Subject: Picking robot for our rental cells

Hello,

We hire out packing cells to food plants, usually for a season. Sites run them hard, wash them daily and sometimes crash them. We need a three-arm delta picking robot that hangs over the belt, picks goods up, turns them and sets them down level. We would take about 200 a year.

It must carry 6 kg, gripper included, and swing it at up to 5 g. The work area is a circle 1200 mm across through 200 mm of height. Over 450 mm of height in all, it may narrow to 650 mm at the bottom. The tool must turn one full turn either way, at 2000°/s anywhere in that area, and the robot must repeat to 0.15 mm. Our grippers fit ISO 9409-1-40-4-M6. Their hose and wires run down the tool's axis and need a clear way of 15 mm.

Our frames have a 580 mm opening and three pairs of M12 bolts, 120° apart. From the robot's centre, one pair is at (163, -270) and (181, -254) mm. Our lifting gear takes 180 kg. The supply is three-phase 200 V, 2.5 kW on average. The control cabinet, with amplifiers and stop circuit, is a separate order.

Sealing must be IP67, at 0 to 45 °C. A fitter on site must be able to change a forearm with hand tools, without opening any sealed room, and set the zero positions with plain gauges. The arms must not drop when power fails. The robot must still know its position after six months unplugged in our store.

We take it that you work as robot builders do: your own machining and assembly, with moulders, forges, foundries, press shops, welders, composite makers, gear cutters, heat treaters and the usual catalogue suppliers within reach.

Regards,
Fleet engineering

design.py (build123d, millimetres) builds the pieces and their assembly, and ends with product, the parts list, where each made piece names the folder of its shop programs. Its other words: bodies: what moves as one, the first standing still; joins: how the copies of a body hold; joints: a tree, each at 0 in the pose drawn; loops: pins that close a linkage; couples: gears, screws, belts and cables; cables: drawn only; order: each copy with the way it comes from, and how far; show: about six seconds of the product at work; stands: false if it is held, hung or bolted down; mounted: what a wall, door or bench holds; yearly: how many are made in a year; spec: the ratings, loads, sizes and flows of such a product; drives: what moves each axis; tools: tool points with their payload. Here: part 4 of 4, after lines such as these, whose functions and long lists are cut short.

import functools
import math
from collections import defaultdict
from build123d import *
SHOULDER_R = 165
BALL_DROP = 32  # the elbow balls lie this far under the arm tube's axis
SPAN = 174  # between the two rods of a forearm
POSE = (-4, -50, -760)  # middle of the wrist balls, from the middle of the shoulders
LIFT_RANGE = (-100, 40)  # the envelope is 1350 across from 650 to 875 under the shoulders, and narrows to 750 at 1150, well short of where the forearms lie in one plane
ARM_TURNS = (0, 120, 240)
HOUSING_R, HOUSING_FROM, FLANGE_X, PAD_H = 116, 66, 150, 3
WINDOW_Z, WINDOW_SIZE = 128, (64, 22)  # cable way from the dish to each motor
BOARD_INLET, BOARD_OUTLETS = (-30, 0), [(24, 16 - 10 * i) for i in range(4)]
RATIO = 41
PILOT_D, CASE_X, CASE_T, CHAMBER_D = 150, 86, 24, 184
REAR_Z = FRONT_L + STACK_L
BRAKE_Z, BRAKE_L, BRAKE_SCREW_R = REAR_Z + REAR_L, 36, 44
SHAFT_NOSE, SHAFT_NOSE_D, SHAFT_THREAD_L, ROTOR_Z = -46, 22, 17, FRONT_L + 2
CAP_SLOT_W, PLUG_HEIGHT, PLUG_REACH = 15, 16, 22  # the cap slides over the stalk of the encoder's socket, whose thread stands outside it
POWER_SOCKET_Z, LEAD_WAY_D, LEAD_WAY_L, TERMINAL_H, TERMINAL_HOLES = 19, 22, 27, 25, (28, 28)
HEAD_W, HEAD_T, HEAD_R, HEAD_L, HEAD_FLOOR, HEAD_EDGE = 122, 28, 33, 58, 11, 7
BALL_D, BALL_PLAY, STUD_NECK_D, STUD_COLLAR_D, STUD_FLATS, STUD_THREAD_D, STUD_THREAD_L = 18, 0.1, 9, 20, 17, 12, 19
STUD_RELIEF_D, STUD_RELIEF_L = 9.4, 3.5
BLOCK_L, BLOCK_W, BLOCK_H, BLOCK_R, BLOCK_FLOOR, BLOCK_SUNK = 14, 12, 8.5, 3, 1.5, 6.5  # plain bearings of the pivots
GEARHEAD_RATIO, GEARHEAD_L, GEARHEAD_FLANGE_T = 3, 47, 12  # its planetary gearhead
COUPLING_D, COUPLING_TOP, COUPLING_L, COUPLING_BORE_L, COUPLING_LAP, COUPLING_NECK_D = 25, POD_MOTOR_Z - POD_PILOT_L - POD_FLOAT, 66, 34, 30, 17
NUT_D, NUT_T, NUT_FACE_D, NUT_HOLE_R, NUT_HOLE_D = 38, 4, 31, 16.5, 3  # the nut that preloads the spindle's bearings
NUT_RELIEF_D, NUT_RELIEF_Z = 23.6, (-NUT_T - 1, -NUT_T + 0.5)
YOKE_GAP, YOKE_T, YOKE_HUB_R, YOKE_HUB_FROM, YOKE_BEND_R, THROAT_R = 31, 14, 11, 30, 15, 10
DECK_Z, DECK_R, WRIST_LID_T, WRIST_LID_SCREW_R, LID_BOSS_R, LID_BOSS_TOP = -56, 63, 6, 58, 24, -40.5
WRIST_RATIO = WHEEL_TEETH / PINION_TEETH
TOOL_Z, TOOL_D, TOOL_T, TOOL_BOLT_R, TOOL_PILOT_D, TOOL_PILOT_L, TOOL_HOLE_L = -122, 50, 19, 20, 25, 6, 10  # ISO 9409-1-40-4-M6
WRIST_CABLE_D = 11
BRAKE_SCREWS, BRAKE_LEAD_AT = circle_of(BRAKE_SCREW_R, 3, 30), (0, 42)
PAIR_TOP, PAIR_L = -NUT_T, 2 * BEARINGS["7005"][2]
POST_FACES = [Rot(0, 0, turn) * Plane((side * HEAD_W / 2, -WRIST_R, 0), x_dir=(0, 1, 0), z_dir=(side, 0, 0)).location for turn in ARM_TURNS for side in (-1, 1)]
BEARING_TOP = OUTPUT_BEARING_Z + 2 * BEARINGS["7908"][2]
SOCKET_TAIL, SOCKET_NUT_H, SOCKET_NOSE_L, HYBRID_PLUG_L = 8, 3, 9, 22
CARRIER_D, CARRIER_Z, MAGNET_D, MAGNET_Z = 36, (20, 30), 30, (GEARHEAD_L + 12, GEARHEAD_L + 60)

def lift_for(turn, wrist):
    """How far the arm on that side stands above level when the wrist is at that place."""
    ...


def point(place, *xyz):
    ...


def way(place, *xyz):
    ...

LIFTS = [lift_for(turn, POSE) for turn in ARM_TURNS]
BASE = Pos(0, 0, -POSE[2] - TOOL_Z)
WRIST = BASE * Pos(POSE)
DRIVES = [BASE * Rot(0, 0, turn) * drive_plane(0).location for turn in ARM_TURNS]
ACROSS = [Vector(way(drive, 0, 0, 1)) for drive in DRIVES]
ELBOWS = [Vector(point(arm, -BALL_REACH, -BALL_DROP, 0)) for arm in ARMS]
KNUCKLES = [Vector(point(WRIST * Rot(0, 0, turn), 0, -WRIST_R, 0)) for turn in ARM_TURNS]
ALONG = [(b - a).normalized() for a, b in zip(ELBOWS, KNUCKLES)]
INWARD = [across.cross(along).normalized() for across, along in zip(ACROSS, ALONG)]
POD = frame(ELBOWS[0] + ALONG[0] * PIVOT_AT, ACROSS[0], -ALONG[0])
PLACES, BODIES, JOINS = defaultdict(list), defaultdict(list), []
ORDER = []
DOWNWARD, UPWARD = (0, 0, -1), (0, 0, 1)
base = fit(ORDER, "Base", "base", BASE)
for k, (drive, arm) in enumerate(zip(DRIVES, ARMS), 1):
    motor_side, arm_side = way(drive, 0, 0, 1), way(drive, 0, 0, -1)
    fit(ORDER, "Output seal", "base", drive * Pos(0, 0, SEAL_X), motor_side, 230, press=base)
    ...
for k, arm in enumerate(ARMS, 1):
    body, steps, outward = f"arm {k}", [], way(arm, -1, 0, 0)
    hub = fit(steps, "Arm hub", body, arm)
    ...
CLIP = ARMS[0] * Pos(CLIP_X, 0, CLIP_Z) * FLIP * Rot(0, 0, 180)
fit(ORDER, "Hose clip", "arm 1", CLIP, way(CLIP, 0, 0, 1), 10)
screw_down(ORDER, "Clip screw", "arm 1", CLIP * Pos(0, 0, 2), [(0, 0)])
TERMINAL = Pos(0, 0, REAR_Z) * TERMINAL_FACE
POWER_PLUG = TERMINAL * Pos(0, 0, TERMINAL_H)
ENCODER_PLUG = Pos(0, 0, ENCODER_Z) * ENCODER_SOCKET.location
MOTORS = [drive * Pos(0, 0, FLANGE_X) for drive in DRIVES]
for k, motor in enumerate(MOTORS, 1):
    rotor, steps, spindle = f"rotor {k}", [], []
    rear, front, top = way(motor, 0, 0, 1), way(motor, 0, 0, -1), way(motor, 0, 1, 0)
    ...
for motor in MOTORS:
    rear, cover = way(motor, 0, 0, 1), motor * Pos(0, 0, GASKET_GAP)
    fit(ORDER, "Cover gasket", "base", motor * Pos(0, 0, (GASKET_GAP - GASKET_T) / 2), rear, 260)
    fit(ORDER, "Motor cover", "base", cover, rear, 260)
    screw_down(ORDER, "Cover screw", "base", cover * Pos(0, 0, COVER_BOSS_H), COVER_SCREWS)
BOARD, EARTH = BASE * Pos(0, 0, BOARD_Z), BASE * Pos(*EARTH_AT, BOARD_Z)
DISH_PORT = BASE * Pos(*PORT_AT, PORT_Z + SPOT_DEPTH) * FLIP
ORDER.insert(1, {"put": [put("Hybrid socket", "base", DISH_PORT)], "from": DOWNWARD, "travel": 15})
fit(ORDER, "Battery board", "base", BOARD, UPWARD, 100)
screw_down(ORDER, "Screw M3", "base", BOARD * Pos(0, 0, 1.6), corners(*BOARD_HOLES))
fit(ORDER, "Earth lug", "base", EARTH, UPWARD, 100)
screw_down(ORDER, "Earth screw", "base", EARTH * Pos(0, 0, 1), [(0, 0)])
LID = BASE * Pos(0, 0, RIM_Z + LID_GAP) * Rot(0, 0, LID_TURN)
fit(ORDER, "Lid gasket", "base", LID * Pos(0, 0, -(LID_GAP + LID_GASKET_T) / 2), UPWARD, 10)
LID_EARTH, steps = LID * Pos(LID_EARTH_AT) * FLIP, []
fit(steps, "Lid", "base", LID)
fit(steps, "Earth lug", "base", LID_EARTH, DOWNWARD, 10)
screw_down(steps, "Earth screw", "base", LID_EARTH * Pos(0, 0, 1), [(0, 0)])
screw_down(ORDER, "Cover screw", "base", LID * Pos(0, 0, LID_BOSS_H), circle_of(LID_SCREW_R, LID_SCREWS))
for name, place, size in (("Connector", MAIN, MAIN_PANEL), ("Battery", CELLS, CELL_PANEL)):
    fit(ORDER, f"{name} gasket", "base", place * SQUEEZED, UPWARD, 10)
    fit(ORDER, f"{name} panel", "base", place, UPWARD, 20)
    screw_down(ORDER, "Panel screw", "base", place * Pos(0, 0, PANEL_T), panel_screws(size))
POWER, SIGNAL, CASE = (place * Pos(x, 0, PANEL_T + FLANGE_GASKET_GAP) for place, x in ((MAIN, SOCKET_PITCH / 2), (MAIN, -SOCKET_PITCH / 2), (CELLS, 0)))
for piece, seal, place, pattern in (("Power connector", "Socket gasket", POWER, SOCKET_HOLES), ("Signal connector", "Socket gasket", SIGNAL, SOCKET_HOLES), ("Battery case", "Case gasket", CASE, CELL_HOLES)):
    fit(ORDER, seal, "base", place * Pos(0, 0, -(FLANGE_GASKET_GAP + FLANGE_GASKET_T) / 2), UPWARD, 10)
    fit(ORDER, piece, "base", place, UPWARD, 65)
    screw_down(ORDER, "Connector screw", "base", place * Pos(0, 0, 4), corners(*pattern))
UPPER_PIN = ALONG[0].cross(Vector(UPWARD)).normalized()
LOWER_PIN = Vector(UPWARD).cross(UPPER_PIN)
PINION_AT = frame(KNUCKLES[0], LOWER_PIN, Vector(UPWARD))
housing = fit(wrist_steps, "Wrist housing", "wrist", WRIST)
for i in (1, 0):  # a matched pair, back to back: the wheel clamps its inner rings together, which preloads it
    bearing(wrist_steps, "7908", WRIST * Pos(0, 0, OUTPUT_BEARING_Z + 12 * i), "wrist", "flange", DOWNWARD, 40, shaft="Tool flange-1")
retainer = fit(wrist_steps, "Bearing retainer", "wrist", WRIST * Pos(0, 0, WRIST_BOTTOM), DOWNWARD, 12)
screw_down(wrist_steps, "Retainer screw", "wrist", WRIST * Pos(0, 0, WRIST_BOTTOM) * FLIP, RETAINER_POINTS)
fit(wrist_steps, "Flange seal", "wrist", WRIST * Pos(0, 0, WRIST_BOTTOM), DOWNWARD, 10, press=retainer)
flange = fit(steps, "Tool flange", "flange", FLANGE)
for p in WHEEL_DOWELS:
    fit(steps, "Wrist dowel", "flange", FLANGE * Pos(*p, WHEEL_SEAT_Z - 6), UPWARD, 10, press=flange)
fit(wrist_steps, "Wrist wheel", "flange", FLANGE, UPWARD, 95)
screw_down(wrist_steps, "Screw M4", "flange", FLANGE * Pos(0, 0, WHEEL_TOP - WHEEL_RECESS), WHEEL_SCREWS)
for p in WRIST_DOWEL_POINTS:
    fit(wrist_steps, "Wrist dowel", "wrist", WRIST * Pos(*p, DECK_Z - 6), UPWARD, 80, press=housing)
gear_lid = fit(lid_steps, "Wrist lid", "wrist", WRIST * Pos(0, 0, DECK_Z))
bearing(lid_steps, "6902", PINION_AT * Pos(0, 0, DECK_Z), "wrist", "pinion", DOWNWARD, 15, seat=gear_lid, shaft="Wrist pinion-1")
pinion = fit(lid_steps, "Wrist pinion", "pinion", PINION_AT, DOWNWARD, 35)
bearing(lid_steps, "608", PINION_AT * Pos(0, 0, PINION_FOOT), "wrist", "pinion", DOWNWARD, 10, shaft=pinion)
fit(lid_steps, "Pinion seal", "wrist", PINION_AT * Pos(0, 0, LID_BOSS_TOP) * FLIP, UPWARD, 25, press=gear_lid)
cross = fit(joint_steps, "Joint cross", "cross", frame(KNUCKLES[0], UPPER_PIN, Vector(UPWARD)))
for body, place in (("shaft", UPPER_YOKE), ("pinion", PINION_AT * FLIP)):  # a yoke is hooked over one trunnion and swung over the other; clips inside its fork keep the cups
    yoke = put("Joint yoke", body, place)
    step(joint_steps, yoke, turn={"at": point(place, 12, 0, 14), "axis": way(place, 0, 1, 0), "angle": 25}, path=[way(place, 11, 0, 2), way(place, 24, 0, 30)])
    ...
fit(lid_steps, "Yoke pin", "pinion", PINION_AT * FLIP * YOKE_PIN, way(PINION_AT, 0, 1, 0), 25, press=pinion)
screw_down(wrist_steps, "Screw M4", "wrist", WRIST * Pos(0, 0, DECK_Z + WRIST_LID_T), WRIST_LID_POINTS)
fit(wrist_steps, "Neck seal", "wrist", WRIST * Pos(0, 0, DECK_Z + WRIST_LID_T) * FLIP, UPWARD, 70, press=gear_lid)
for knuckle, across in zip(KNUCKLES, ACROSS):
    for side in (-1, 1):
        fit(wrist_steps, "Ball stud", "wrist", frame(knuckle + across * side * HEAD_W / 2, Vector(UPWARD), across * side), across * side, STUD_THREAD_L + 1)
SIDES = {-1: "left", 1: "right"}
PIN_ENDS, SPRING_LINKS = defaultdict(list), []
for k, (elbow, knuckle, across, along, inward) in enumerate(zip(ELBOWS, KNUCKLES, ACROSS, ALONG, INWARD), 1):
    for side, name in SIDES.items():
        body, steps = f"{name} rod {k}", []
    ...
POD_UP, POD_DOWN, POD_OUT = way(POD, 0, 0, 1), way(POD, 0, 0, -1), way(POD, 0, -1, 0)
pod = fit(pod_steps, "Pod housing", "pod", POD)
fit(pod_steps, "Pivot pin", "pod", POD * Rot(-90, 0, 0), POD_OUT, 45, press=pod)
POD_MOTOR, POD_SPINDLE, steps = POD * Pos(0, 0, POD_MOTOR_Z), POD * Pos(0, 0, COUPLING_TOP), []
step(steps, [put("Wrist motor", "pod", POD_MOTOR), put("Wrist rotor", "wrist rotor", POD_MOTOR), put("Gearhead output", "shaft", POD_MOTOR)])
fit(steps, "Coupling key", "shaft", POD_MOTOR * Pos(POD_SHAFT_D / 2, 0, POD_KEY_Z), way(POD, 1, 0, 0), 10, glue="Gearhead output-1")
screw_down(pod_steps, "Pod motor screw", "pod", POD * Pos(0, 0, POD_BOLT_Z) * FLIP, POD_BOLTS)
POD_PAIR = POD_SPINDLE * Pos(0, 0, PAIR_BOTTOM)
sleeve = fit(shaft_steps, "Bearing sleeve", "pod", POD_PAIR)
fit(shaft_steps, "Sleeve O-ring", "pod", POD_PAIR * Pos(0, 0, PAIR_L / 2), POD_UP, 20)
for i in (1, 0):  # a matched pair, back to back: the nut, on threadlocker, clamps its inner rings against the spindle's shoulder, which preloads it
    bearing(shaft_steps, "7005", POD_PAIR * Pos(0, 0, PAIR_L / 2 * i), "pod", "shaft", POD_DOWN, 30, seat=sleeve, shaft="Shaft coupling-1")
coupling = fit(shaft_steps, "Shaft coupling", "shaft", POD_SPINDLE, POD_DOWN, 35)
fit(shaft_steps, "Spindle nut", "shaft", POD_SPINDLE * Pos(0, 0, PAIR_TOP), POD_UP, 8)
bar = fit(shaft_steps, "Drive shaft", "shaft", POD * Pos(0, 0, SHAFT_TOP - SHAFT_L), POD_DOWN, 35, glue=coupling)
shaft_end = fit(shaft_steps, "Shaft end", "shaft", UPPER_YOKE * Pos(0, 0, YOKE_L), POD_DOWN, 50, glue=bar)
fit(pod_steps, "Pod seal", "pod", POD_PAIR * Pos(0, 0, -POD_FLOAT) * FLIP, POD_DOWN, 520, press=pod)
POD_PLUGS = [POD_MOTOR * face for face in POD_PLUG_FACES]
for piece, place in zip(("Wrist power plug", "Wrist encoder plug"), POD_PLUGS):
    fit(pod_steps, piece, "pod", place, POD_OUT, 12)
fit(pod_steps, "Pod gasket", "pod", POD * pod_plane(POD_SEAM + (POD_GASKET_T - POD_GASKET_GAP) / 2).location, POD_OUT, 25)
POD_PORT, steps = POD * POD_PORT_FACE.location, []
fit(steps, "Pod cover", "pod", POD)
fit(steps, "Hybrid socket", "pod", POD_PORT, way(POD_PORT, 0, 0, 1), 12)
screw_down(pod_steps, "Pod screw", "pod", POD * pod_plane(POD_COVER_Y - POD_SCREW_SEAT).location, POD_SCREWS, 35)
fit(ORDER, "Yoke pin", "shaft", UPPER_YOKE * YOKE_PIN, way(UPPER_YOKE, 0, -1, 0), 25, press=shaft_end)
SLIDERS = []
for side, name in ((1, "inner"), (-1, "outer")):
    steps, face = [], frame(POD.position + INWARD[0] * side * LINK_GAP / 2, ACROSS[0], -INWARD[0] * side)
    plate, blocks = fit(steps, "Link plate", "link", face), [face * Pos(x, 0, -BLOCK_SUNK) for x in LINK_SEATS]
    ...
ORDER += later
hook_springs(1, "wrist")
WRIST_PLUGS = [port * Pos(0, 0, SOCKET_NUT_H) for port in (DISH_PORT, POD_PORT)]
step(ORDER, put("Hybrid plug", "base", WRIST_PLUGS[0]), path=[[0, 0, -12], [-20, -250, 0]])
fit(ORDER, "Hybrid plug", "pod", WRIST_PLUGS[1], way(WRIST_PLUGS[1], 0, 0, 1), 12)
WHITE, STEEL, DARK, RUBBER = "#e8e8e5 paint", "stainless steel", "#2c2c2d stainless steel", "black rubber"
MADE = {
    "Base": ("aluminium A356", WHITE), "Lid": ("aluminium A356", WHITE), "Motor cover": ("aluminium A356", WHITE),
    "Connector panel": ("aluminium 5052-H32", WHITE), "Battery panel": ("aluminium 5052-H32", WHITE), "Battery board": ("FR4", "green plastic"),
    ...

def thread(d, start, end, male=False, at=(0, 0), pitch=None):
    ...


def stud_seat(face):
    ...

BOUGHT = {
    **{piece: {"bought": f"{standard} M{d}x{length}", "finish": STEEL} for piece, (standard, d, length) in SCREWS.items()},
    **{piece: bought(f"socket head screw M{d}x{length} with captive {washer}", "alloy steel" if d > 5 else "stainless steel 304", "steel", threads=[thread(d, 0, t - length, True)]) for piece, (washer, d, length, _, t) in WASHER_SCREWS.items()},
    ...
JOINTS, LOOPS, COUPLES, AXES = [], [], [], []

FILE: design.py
for k, (drive, lift, elbow, knuckle, across, along) in enumerate(zip(DRIVES, LIFTS, ELBOWS, KNUCKLES, ACROSS, ALONG), 1):
    axis = {"type": "hinge", "on": "base", "axis": list(-across)}
    JOINTS.append({"name": f"shoulder {k}", "moves": f"arm {k}", "at": point(drive, 0, 0, CASE_X), "range": [round(limit - lift, 1) for limit in LIFT_RANGE], **axis})
    JOINTS.append({"name": f"motor {k}", "moves": f"rotor {k}", "at": point(drive, 0, 0, FLANGE_X + ROTOR_Z), **axis})
    COUPLES.append({"follows": f"motor {k}", "drive": f"shoulder {k}", "ratio": RATIO, "between": [f"Input gear-{k}", f"Reducer output-{k}"], "unit": True})
    AXES.append({"joint": f"shoulder {k}", "by": [f"Stator-{k}", f"Rotor-{k}"], "rated": 390, "peak": 1450, "speed": 580, "brake": True})  # after a fifth is lost in the reducer
    for side, name in SIDES.items():
        rod, offset_to_rod = f"{name} rod {k}", across * side * SPAN / 2
        JOINTS.append({"name": f"{name} elbow {k}", "type": "ball", "on": f"arm {k}", "moves": rod, "at": list(elbow + offset_to_rod), "axis": list(across)})
        if (k, side) == (1, -1):
            JOINTS.append({"name": "wrist ball", "type": "ball", "on": rod, "moves": "wrist", "at": list(knuckle + offset_to_rod), "axis": list(across)})
        else:
            LOOPS.append({"between": [rod, "wrist"], "type": "ball", "at": list(knuckle + offset_to_rod), "axis": list(across)})
JOINTS += [
    {"name": "link pivot", "type": "hinge", "on": "left rod 1", "moves": "link", "at": list(POD.position - ACROSS[0] * SPAN / 2), "axis": list(INWARD[0])},
    {"name": "pod pivot", "type": "hinge", "on": "link", "moves": "pod", "at": list(POD.position), "axis": list(INWARD[0])},
    {"name": "tool", "type": "hinge", "on": "wrist", "moves": "flange", "at": point(WRIST, 0, 0, BEARING_TOP - 12), "axis": UPWARD, "range": [-360, 360]},
    {"name": "pinion", "type": "hinge", "on": "wrist", "moves": "pinion", "at": point(PINION_AT, 0, 0, DECK_Z + 4), "axis": UPWARD},
    {"name": "lower trunnion", "type": "hinge", "on": "pinion", "moves": "cross", "at": list(KNUCKLES[0]), "axis": list(LOWER_PIN)},
    {"name": "wrist drive", "type": "hinge", "on": "pod", "moves": "shaft", "at": point(POD_PAIR, 0, 0, PAIR_L / 2), "axis": POD_UP},
    {"name": "wrist motor", "type": "hinge", "on": "pod", "moves": "wrist rotor", "at": point(POD_MOTOR, 0, 0, sum(MAGNET_Z) / 2), "axis": POD_UP},
]
LOOPS += [{"between": ["shaft", "cross"], "at": list(KNUCKLES[0] + UPPER_PIN * side * YOKE_GAP / 2), "axis": list(UPPER_PIN)} for side in SIDES]
for body, block in SLIDERS:
    JOINTS.append({"name": f"{body} pivot", "type": "hinge", "on": "right rod 1", "moves": body, "at": point(block, 0, 0, 0), "axis": list(INWARD[0])})
    LOOPS += [{"between": ["link", body], "type": "slot", "at": point(block, side * (BLOCK_L / 2 - BLOCK_R), 0, 0), "axis": list(INWARD[0]), "along": list(ACROSS[0])} for side in SIDES]
for body, left, right, (start, end), out in SPRING_LINKS:
    JOINTS.append({"name": f"{body} eye", "type": "hinge", "on": left, "moves": body, "at": start, "axis": out})
    LOOPS.append({"between": [body, right], "at": end, "axis": out})
COUPLES.append({"follows": "tool", "drive": "pinion", "ratio": -1 / WRIST_RATIO, "between": ["Wrist wheel-1", "Wrist pinion-1"]})
COUPLES.append({"follows": "wrist motor", "drive": "wrist drive", "ratio": GEARHEAD_RATIO, "between": ["Wrist rotor-1", "Gearhead output-1"], "unit": True})
# Rated at the gearhead's output. The controller evens out the universal joint's turn, which takes speed and torque from the motor as the front forearm slants.
# The gearhead lies ahead of the joint to keep that cheap: at the flange's top speed it takes 0.5 of the motor's 4.5 Nm at a slant of 32 degrees, 2.5 at 57, and 3 at 72.5.
# At the tool flange this leaves 720 degrees, 4000 degrees a second up to a slant of 57 degrees, and 5.6 Nm rated and 15.6 Nm peak up to 42.
# At the envelope's back edge, 72.5 degrees, it leaves 2200 degrees a second, 2.8 Nm rated and 6.3 Nm peak.
AXES.append({"joint": "wrist drive", "by": ["Wrist motor-1", "Wrist rotor-1"], "rated": 3.7, "peak": 13, "speed": 12000, "brake": True})


def run(d, finish, *points):
    """A cable through (body, place, point, direction), each given in that place's frame."""
    return {"d": d, "finish": finish, "through": [[body, point(place, *p), way(place, *v)] for body, place, p, v in points]}


# The amplifiers, brake outputs and the two-channel stop circuit are in the controller's cabinet; its contactors cut all four motors and let the brakes close, and its fuses guard the rails.
# Motor rails: three-phase 200 V from the amplifiers through the power connector; 15 A rated and 56 A for under a second to each shoulder on 2.5 mm2, 3 A and 10 A to the wrist on 0.75 mm2.
# Brake rail: 24 V, 3 A from the brake outputs through the power connector, in the same cables; a lead runs from each motor socket to its brake.
# Encoder rail: 5 V, 1.2 A and the serial lines from the signal connector, by each encoder cable and by the wrist's cable.
# The wrist's cable is a hybrid flexing cable (phases, earth, brake pair and three screened pairs) that unplugs at the dish and at the pod.
# Backup rail: 6 V, under 1 mA from the battery case to the board, and from its four fused outputs to the encoder cables at the signal connector; its capacitor bridges a quarter of an hour.
# Earth: from the power connector to the lugs on the base and the lid, and to each motor in its power cable.
CABLES = []
for k, (turn, motor) in enumerate(zip(ARM_TURNS, MOTORS)):
    side = BASE * Rot(0, 0, turn)
    detour = [] if k == 1 else [("base", side, (10, -120, 165), (0.3, -1, -0.3))]  # the second drive lies right under the power connector
    CABLES += [
        run(11, "#d9731a rubber", ("base", POWER, (0, 24 * k - 24, -18), DOWNWARD), *detour, ("base", side, (95, -SHOULDER_R - 10, WINDOW_Z + 6), (1, 0, -0.1)),
            ("base", motor, (-10, WINDOW_Z, 5), UPWARD), ("base", motor * POWER_PLUG, (30, 0, 34), (-1, 0, 0))),
        run(7, "#2f7d3a rubber", ("base", SIGNAL, (0, 24 * k - 24, -18), DOWNWARD), ("base", side, (35, -100, 150), (0.4, -1, -0.2)), ("base", side, (100, -SHOULDER_R + 18, WINDOW_Z + 2), (1, -0.1, 0)),
            ("base", motor, (18, WINDOW_Z, 5), UPWARD), ("base", motor, (42, 85, 125), (0.15, -0.4, 1)), ("base", motor * ENCODER_PLUG, (PLUG_REACH, 0, PLUG_HEIGHT), (-1, 0, 0))),
        run(2, RUBBER, ("base", motor * TERMINAL, (-6, 0, TERMINAL_H - 4), DOWNWARD), ("base", motor * TERMINAL, (-4, 0, -14), DOWNWARD), ("base", motor, (*BRAKE_LEAD_AT, REAR_Z + 32), UPWARD), ("base", motor, (*BRAKE_LEAD_AT, BRAKE_Z), UPWARD)),
        run(5, "#d9731a rubber", ("base", motor * TERMINAL, (2, 0, TERMINAL_H - 4), DOWNWARD), ("base", motor * TERMINAL, (7.5, 0, -14), DOWNWARD)),
    ]
CABLES += [
    run(WRIST_CABLE_D, "#5b93c7 plastic", ("base", WRIST_PLUGS[0], (0, 0, HYBRID_PLUG_L), UPWARD), ("base", BASE, (-78, -178, -8), (0, -1, 0)),
        ("arm 1", CLIP, (-8, 13, 7.2), (1, 0, 0)), ("arm 1", CLIP, (8, 13, 7.2), (1, 0, 0)), ("arm 1", BASE, (-74, -430, 48), (-0.1, -1, 0.35)), ("arm 1", BASE, (-68, -572, 87), (0.35, -1, -0.05)),
        ("pod", BASE, (-30, -648, -20), (0.25, 0.05, -1)), ("pod", WRIST_PLUGS[1], (0, 0, HYBRID_PLUG_L), DOWNWARD)),
    run(7, "#d9731a rubber", ("base", POWER, (10, -32, -18), DOWNWARD), ("base", DISH_PORT, (3, 0, -SOCKET_TAIL), UPWARD)),
    run(5, "#2f7d3a rubber", ("base", SIGNAL, (10, -32, -18), DOWNWARD), ("base", DISH_PORT, (-4, 0, -SOCKET_TAIL), UPWARD)),
    run(7, "#d9731a rubber", ("pod", POD_PORT, (3, 0, -SOCKET_TAIL), DOWNWARD), ("pod", POD_PLUGS[0], (PLUG_REACH, 0, PLUG_HEIGHT), (-1, 0, 0))),
    run(5, "#2f7d3a rubber", ("pod", POD_PORT, (-4, 0, -SOCKET_TAIL), DOWNWARD), ("pod", POD_PLUGS[1], (PLUG_REACH, 0, PLUG_HEIGHT), (-1, 0, 0))),
    run(4, "#b7c21f rubber", ("base", POWER, (10, 32, -18), DOWNWARD), ("base", EARTH, (45, 15, 14), (-0.5, -0.7, -0.5)), ("base", EARTH, (18.5, 0, 2.5), (-1, 0, 0))),
    run(4, "#b7c21f rubber", ("base", POWER, (-10, 8, -18), DOWNWARD), ("base", LID, (112, 45, -32), (-0.2, 1, 0.1)), ("base", LID_EARTH, (18.5, 0, 2.5), (-1, 0, 0))),
    *[run(2, colour, ("base", CASE, (20, -4 * i, -55), DOWNWARD), ("base", BOARD, (BOARD_INLET[0], BOARD_INLET[1] - 2.5 * i, 1.6), DOWNWARD)) for i, colour in enumerate(("red rubber", RUBBER))],
    *[run(3, RUBBER, ("base", BOARD, (*outlet, 1.6), UPWARD), ("base", SIGNAL, (-10, 30 - 20 * i, -18), UPWARD)) for i, outlet in enumerate(BOARD_OUTLETS)],
]


def move_to(x, y, z, tool, seconds):
    turns = {f"shoulder {k}": round(lift_for(turn, (x, y, z)) - lift, 1) for k, (turn, lift) in enumerate(zip(ARM_TURNS, LIFTS), 1)}
    return {"move": {**turns, "wrist drive": round(-tool * WRIST_RATIO)}, "seconds": seconds}


PLANNED_THREADS = {
    "Ball stud": [thread(STUD_THREAD_D, -STUD_RELIEF_L, -STUD_THREAD_L, True)],
    "Arm head": [stud_seat(Plane((side * HEAD_W / 2, -BALL_DROP, HEAD_T / 2), z_dir=(side, 0, 0)).location) for side in SIDES],
    "Wrist housing": [stud_seat(face) for face in POST_FACES],
    "Shaft coupling": [thread(COUPLING_D, 0, NUT_RELIEF_Z[1], True)], "Spindle nut": [thread(COUPLING_D, 0, NUT_T)],
}

product = {
    "name": "Four-axis delta picking robot",
    "yearly": 200,
    "pieces": {**{name: {"folder": name.lower().replace(" ", "_"), "material": material, "finish": finish, **({"threads": PLANNED_THREADS[name]} if name in PLANNED_THREADS else {})} for name, (material, finish) in MADE.items()}, **BOUGHT},
    "bodies": dict(BODIES),
    "joins": JOINS,
    "joints": JOINTS,
    "loops": LOOPS,
    "couples": COUPLES,
    "drives": AXES,
    "tools": [{"on": "Tool flange-1", "at": point(WRIST, 0, 0, TOOL_Z), "payload_kg": 6}],
    "cables": CABLES,
    "order": ORDER,
    "show": [
        move_to(0, -50, -650, 0, 0.4), move_to(-400, -150, -660, 0, 0.6), move_to(-400, -150, -755, 0, 0.3), move_to(-400, -150, -660, 0, 0.3),
        move_to(0, -150, -650, 90, 0.45), move_to(400, -150, -660, 180, 0.45), move_to(400, -150, -755, 180, 0.3), move_to(400, -150, -660, 180, 0.3),
        move_to(0, -450, -660, 0, 0.6), move_to(0, -450, -755, 0, 0.3), move_to(0, -450, -660, 0, 0.3),
        move_to(0, 90, -660, -180, 0.7), move_to(0, 90, -755, -180, 0.3), move_to(0, 0, -670, -90, 0.35), move_to(*POSE, 0, 0.35),
    ],
    "stands": False,
    "mounted": ["Base-1"],
    "spec": {"grams": 160000, "volts": 200, "watts": 2500, "ip": 67, "mates": [["Tool flange-1", "PCD 40"]],
             "loads": [{"on": "Tool flange-1", "newtons": 350, "way": DOWNWARD, "at": point(WRIST, 0, 0, TOOL_Z)}]},  # the payload, lifted at 5 g
}
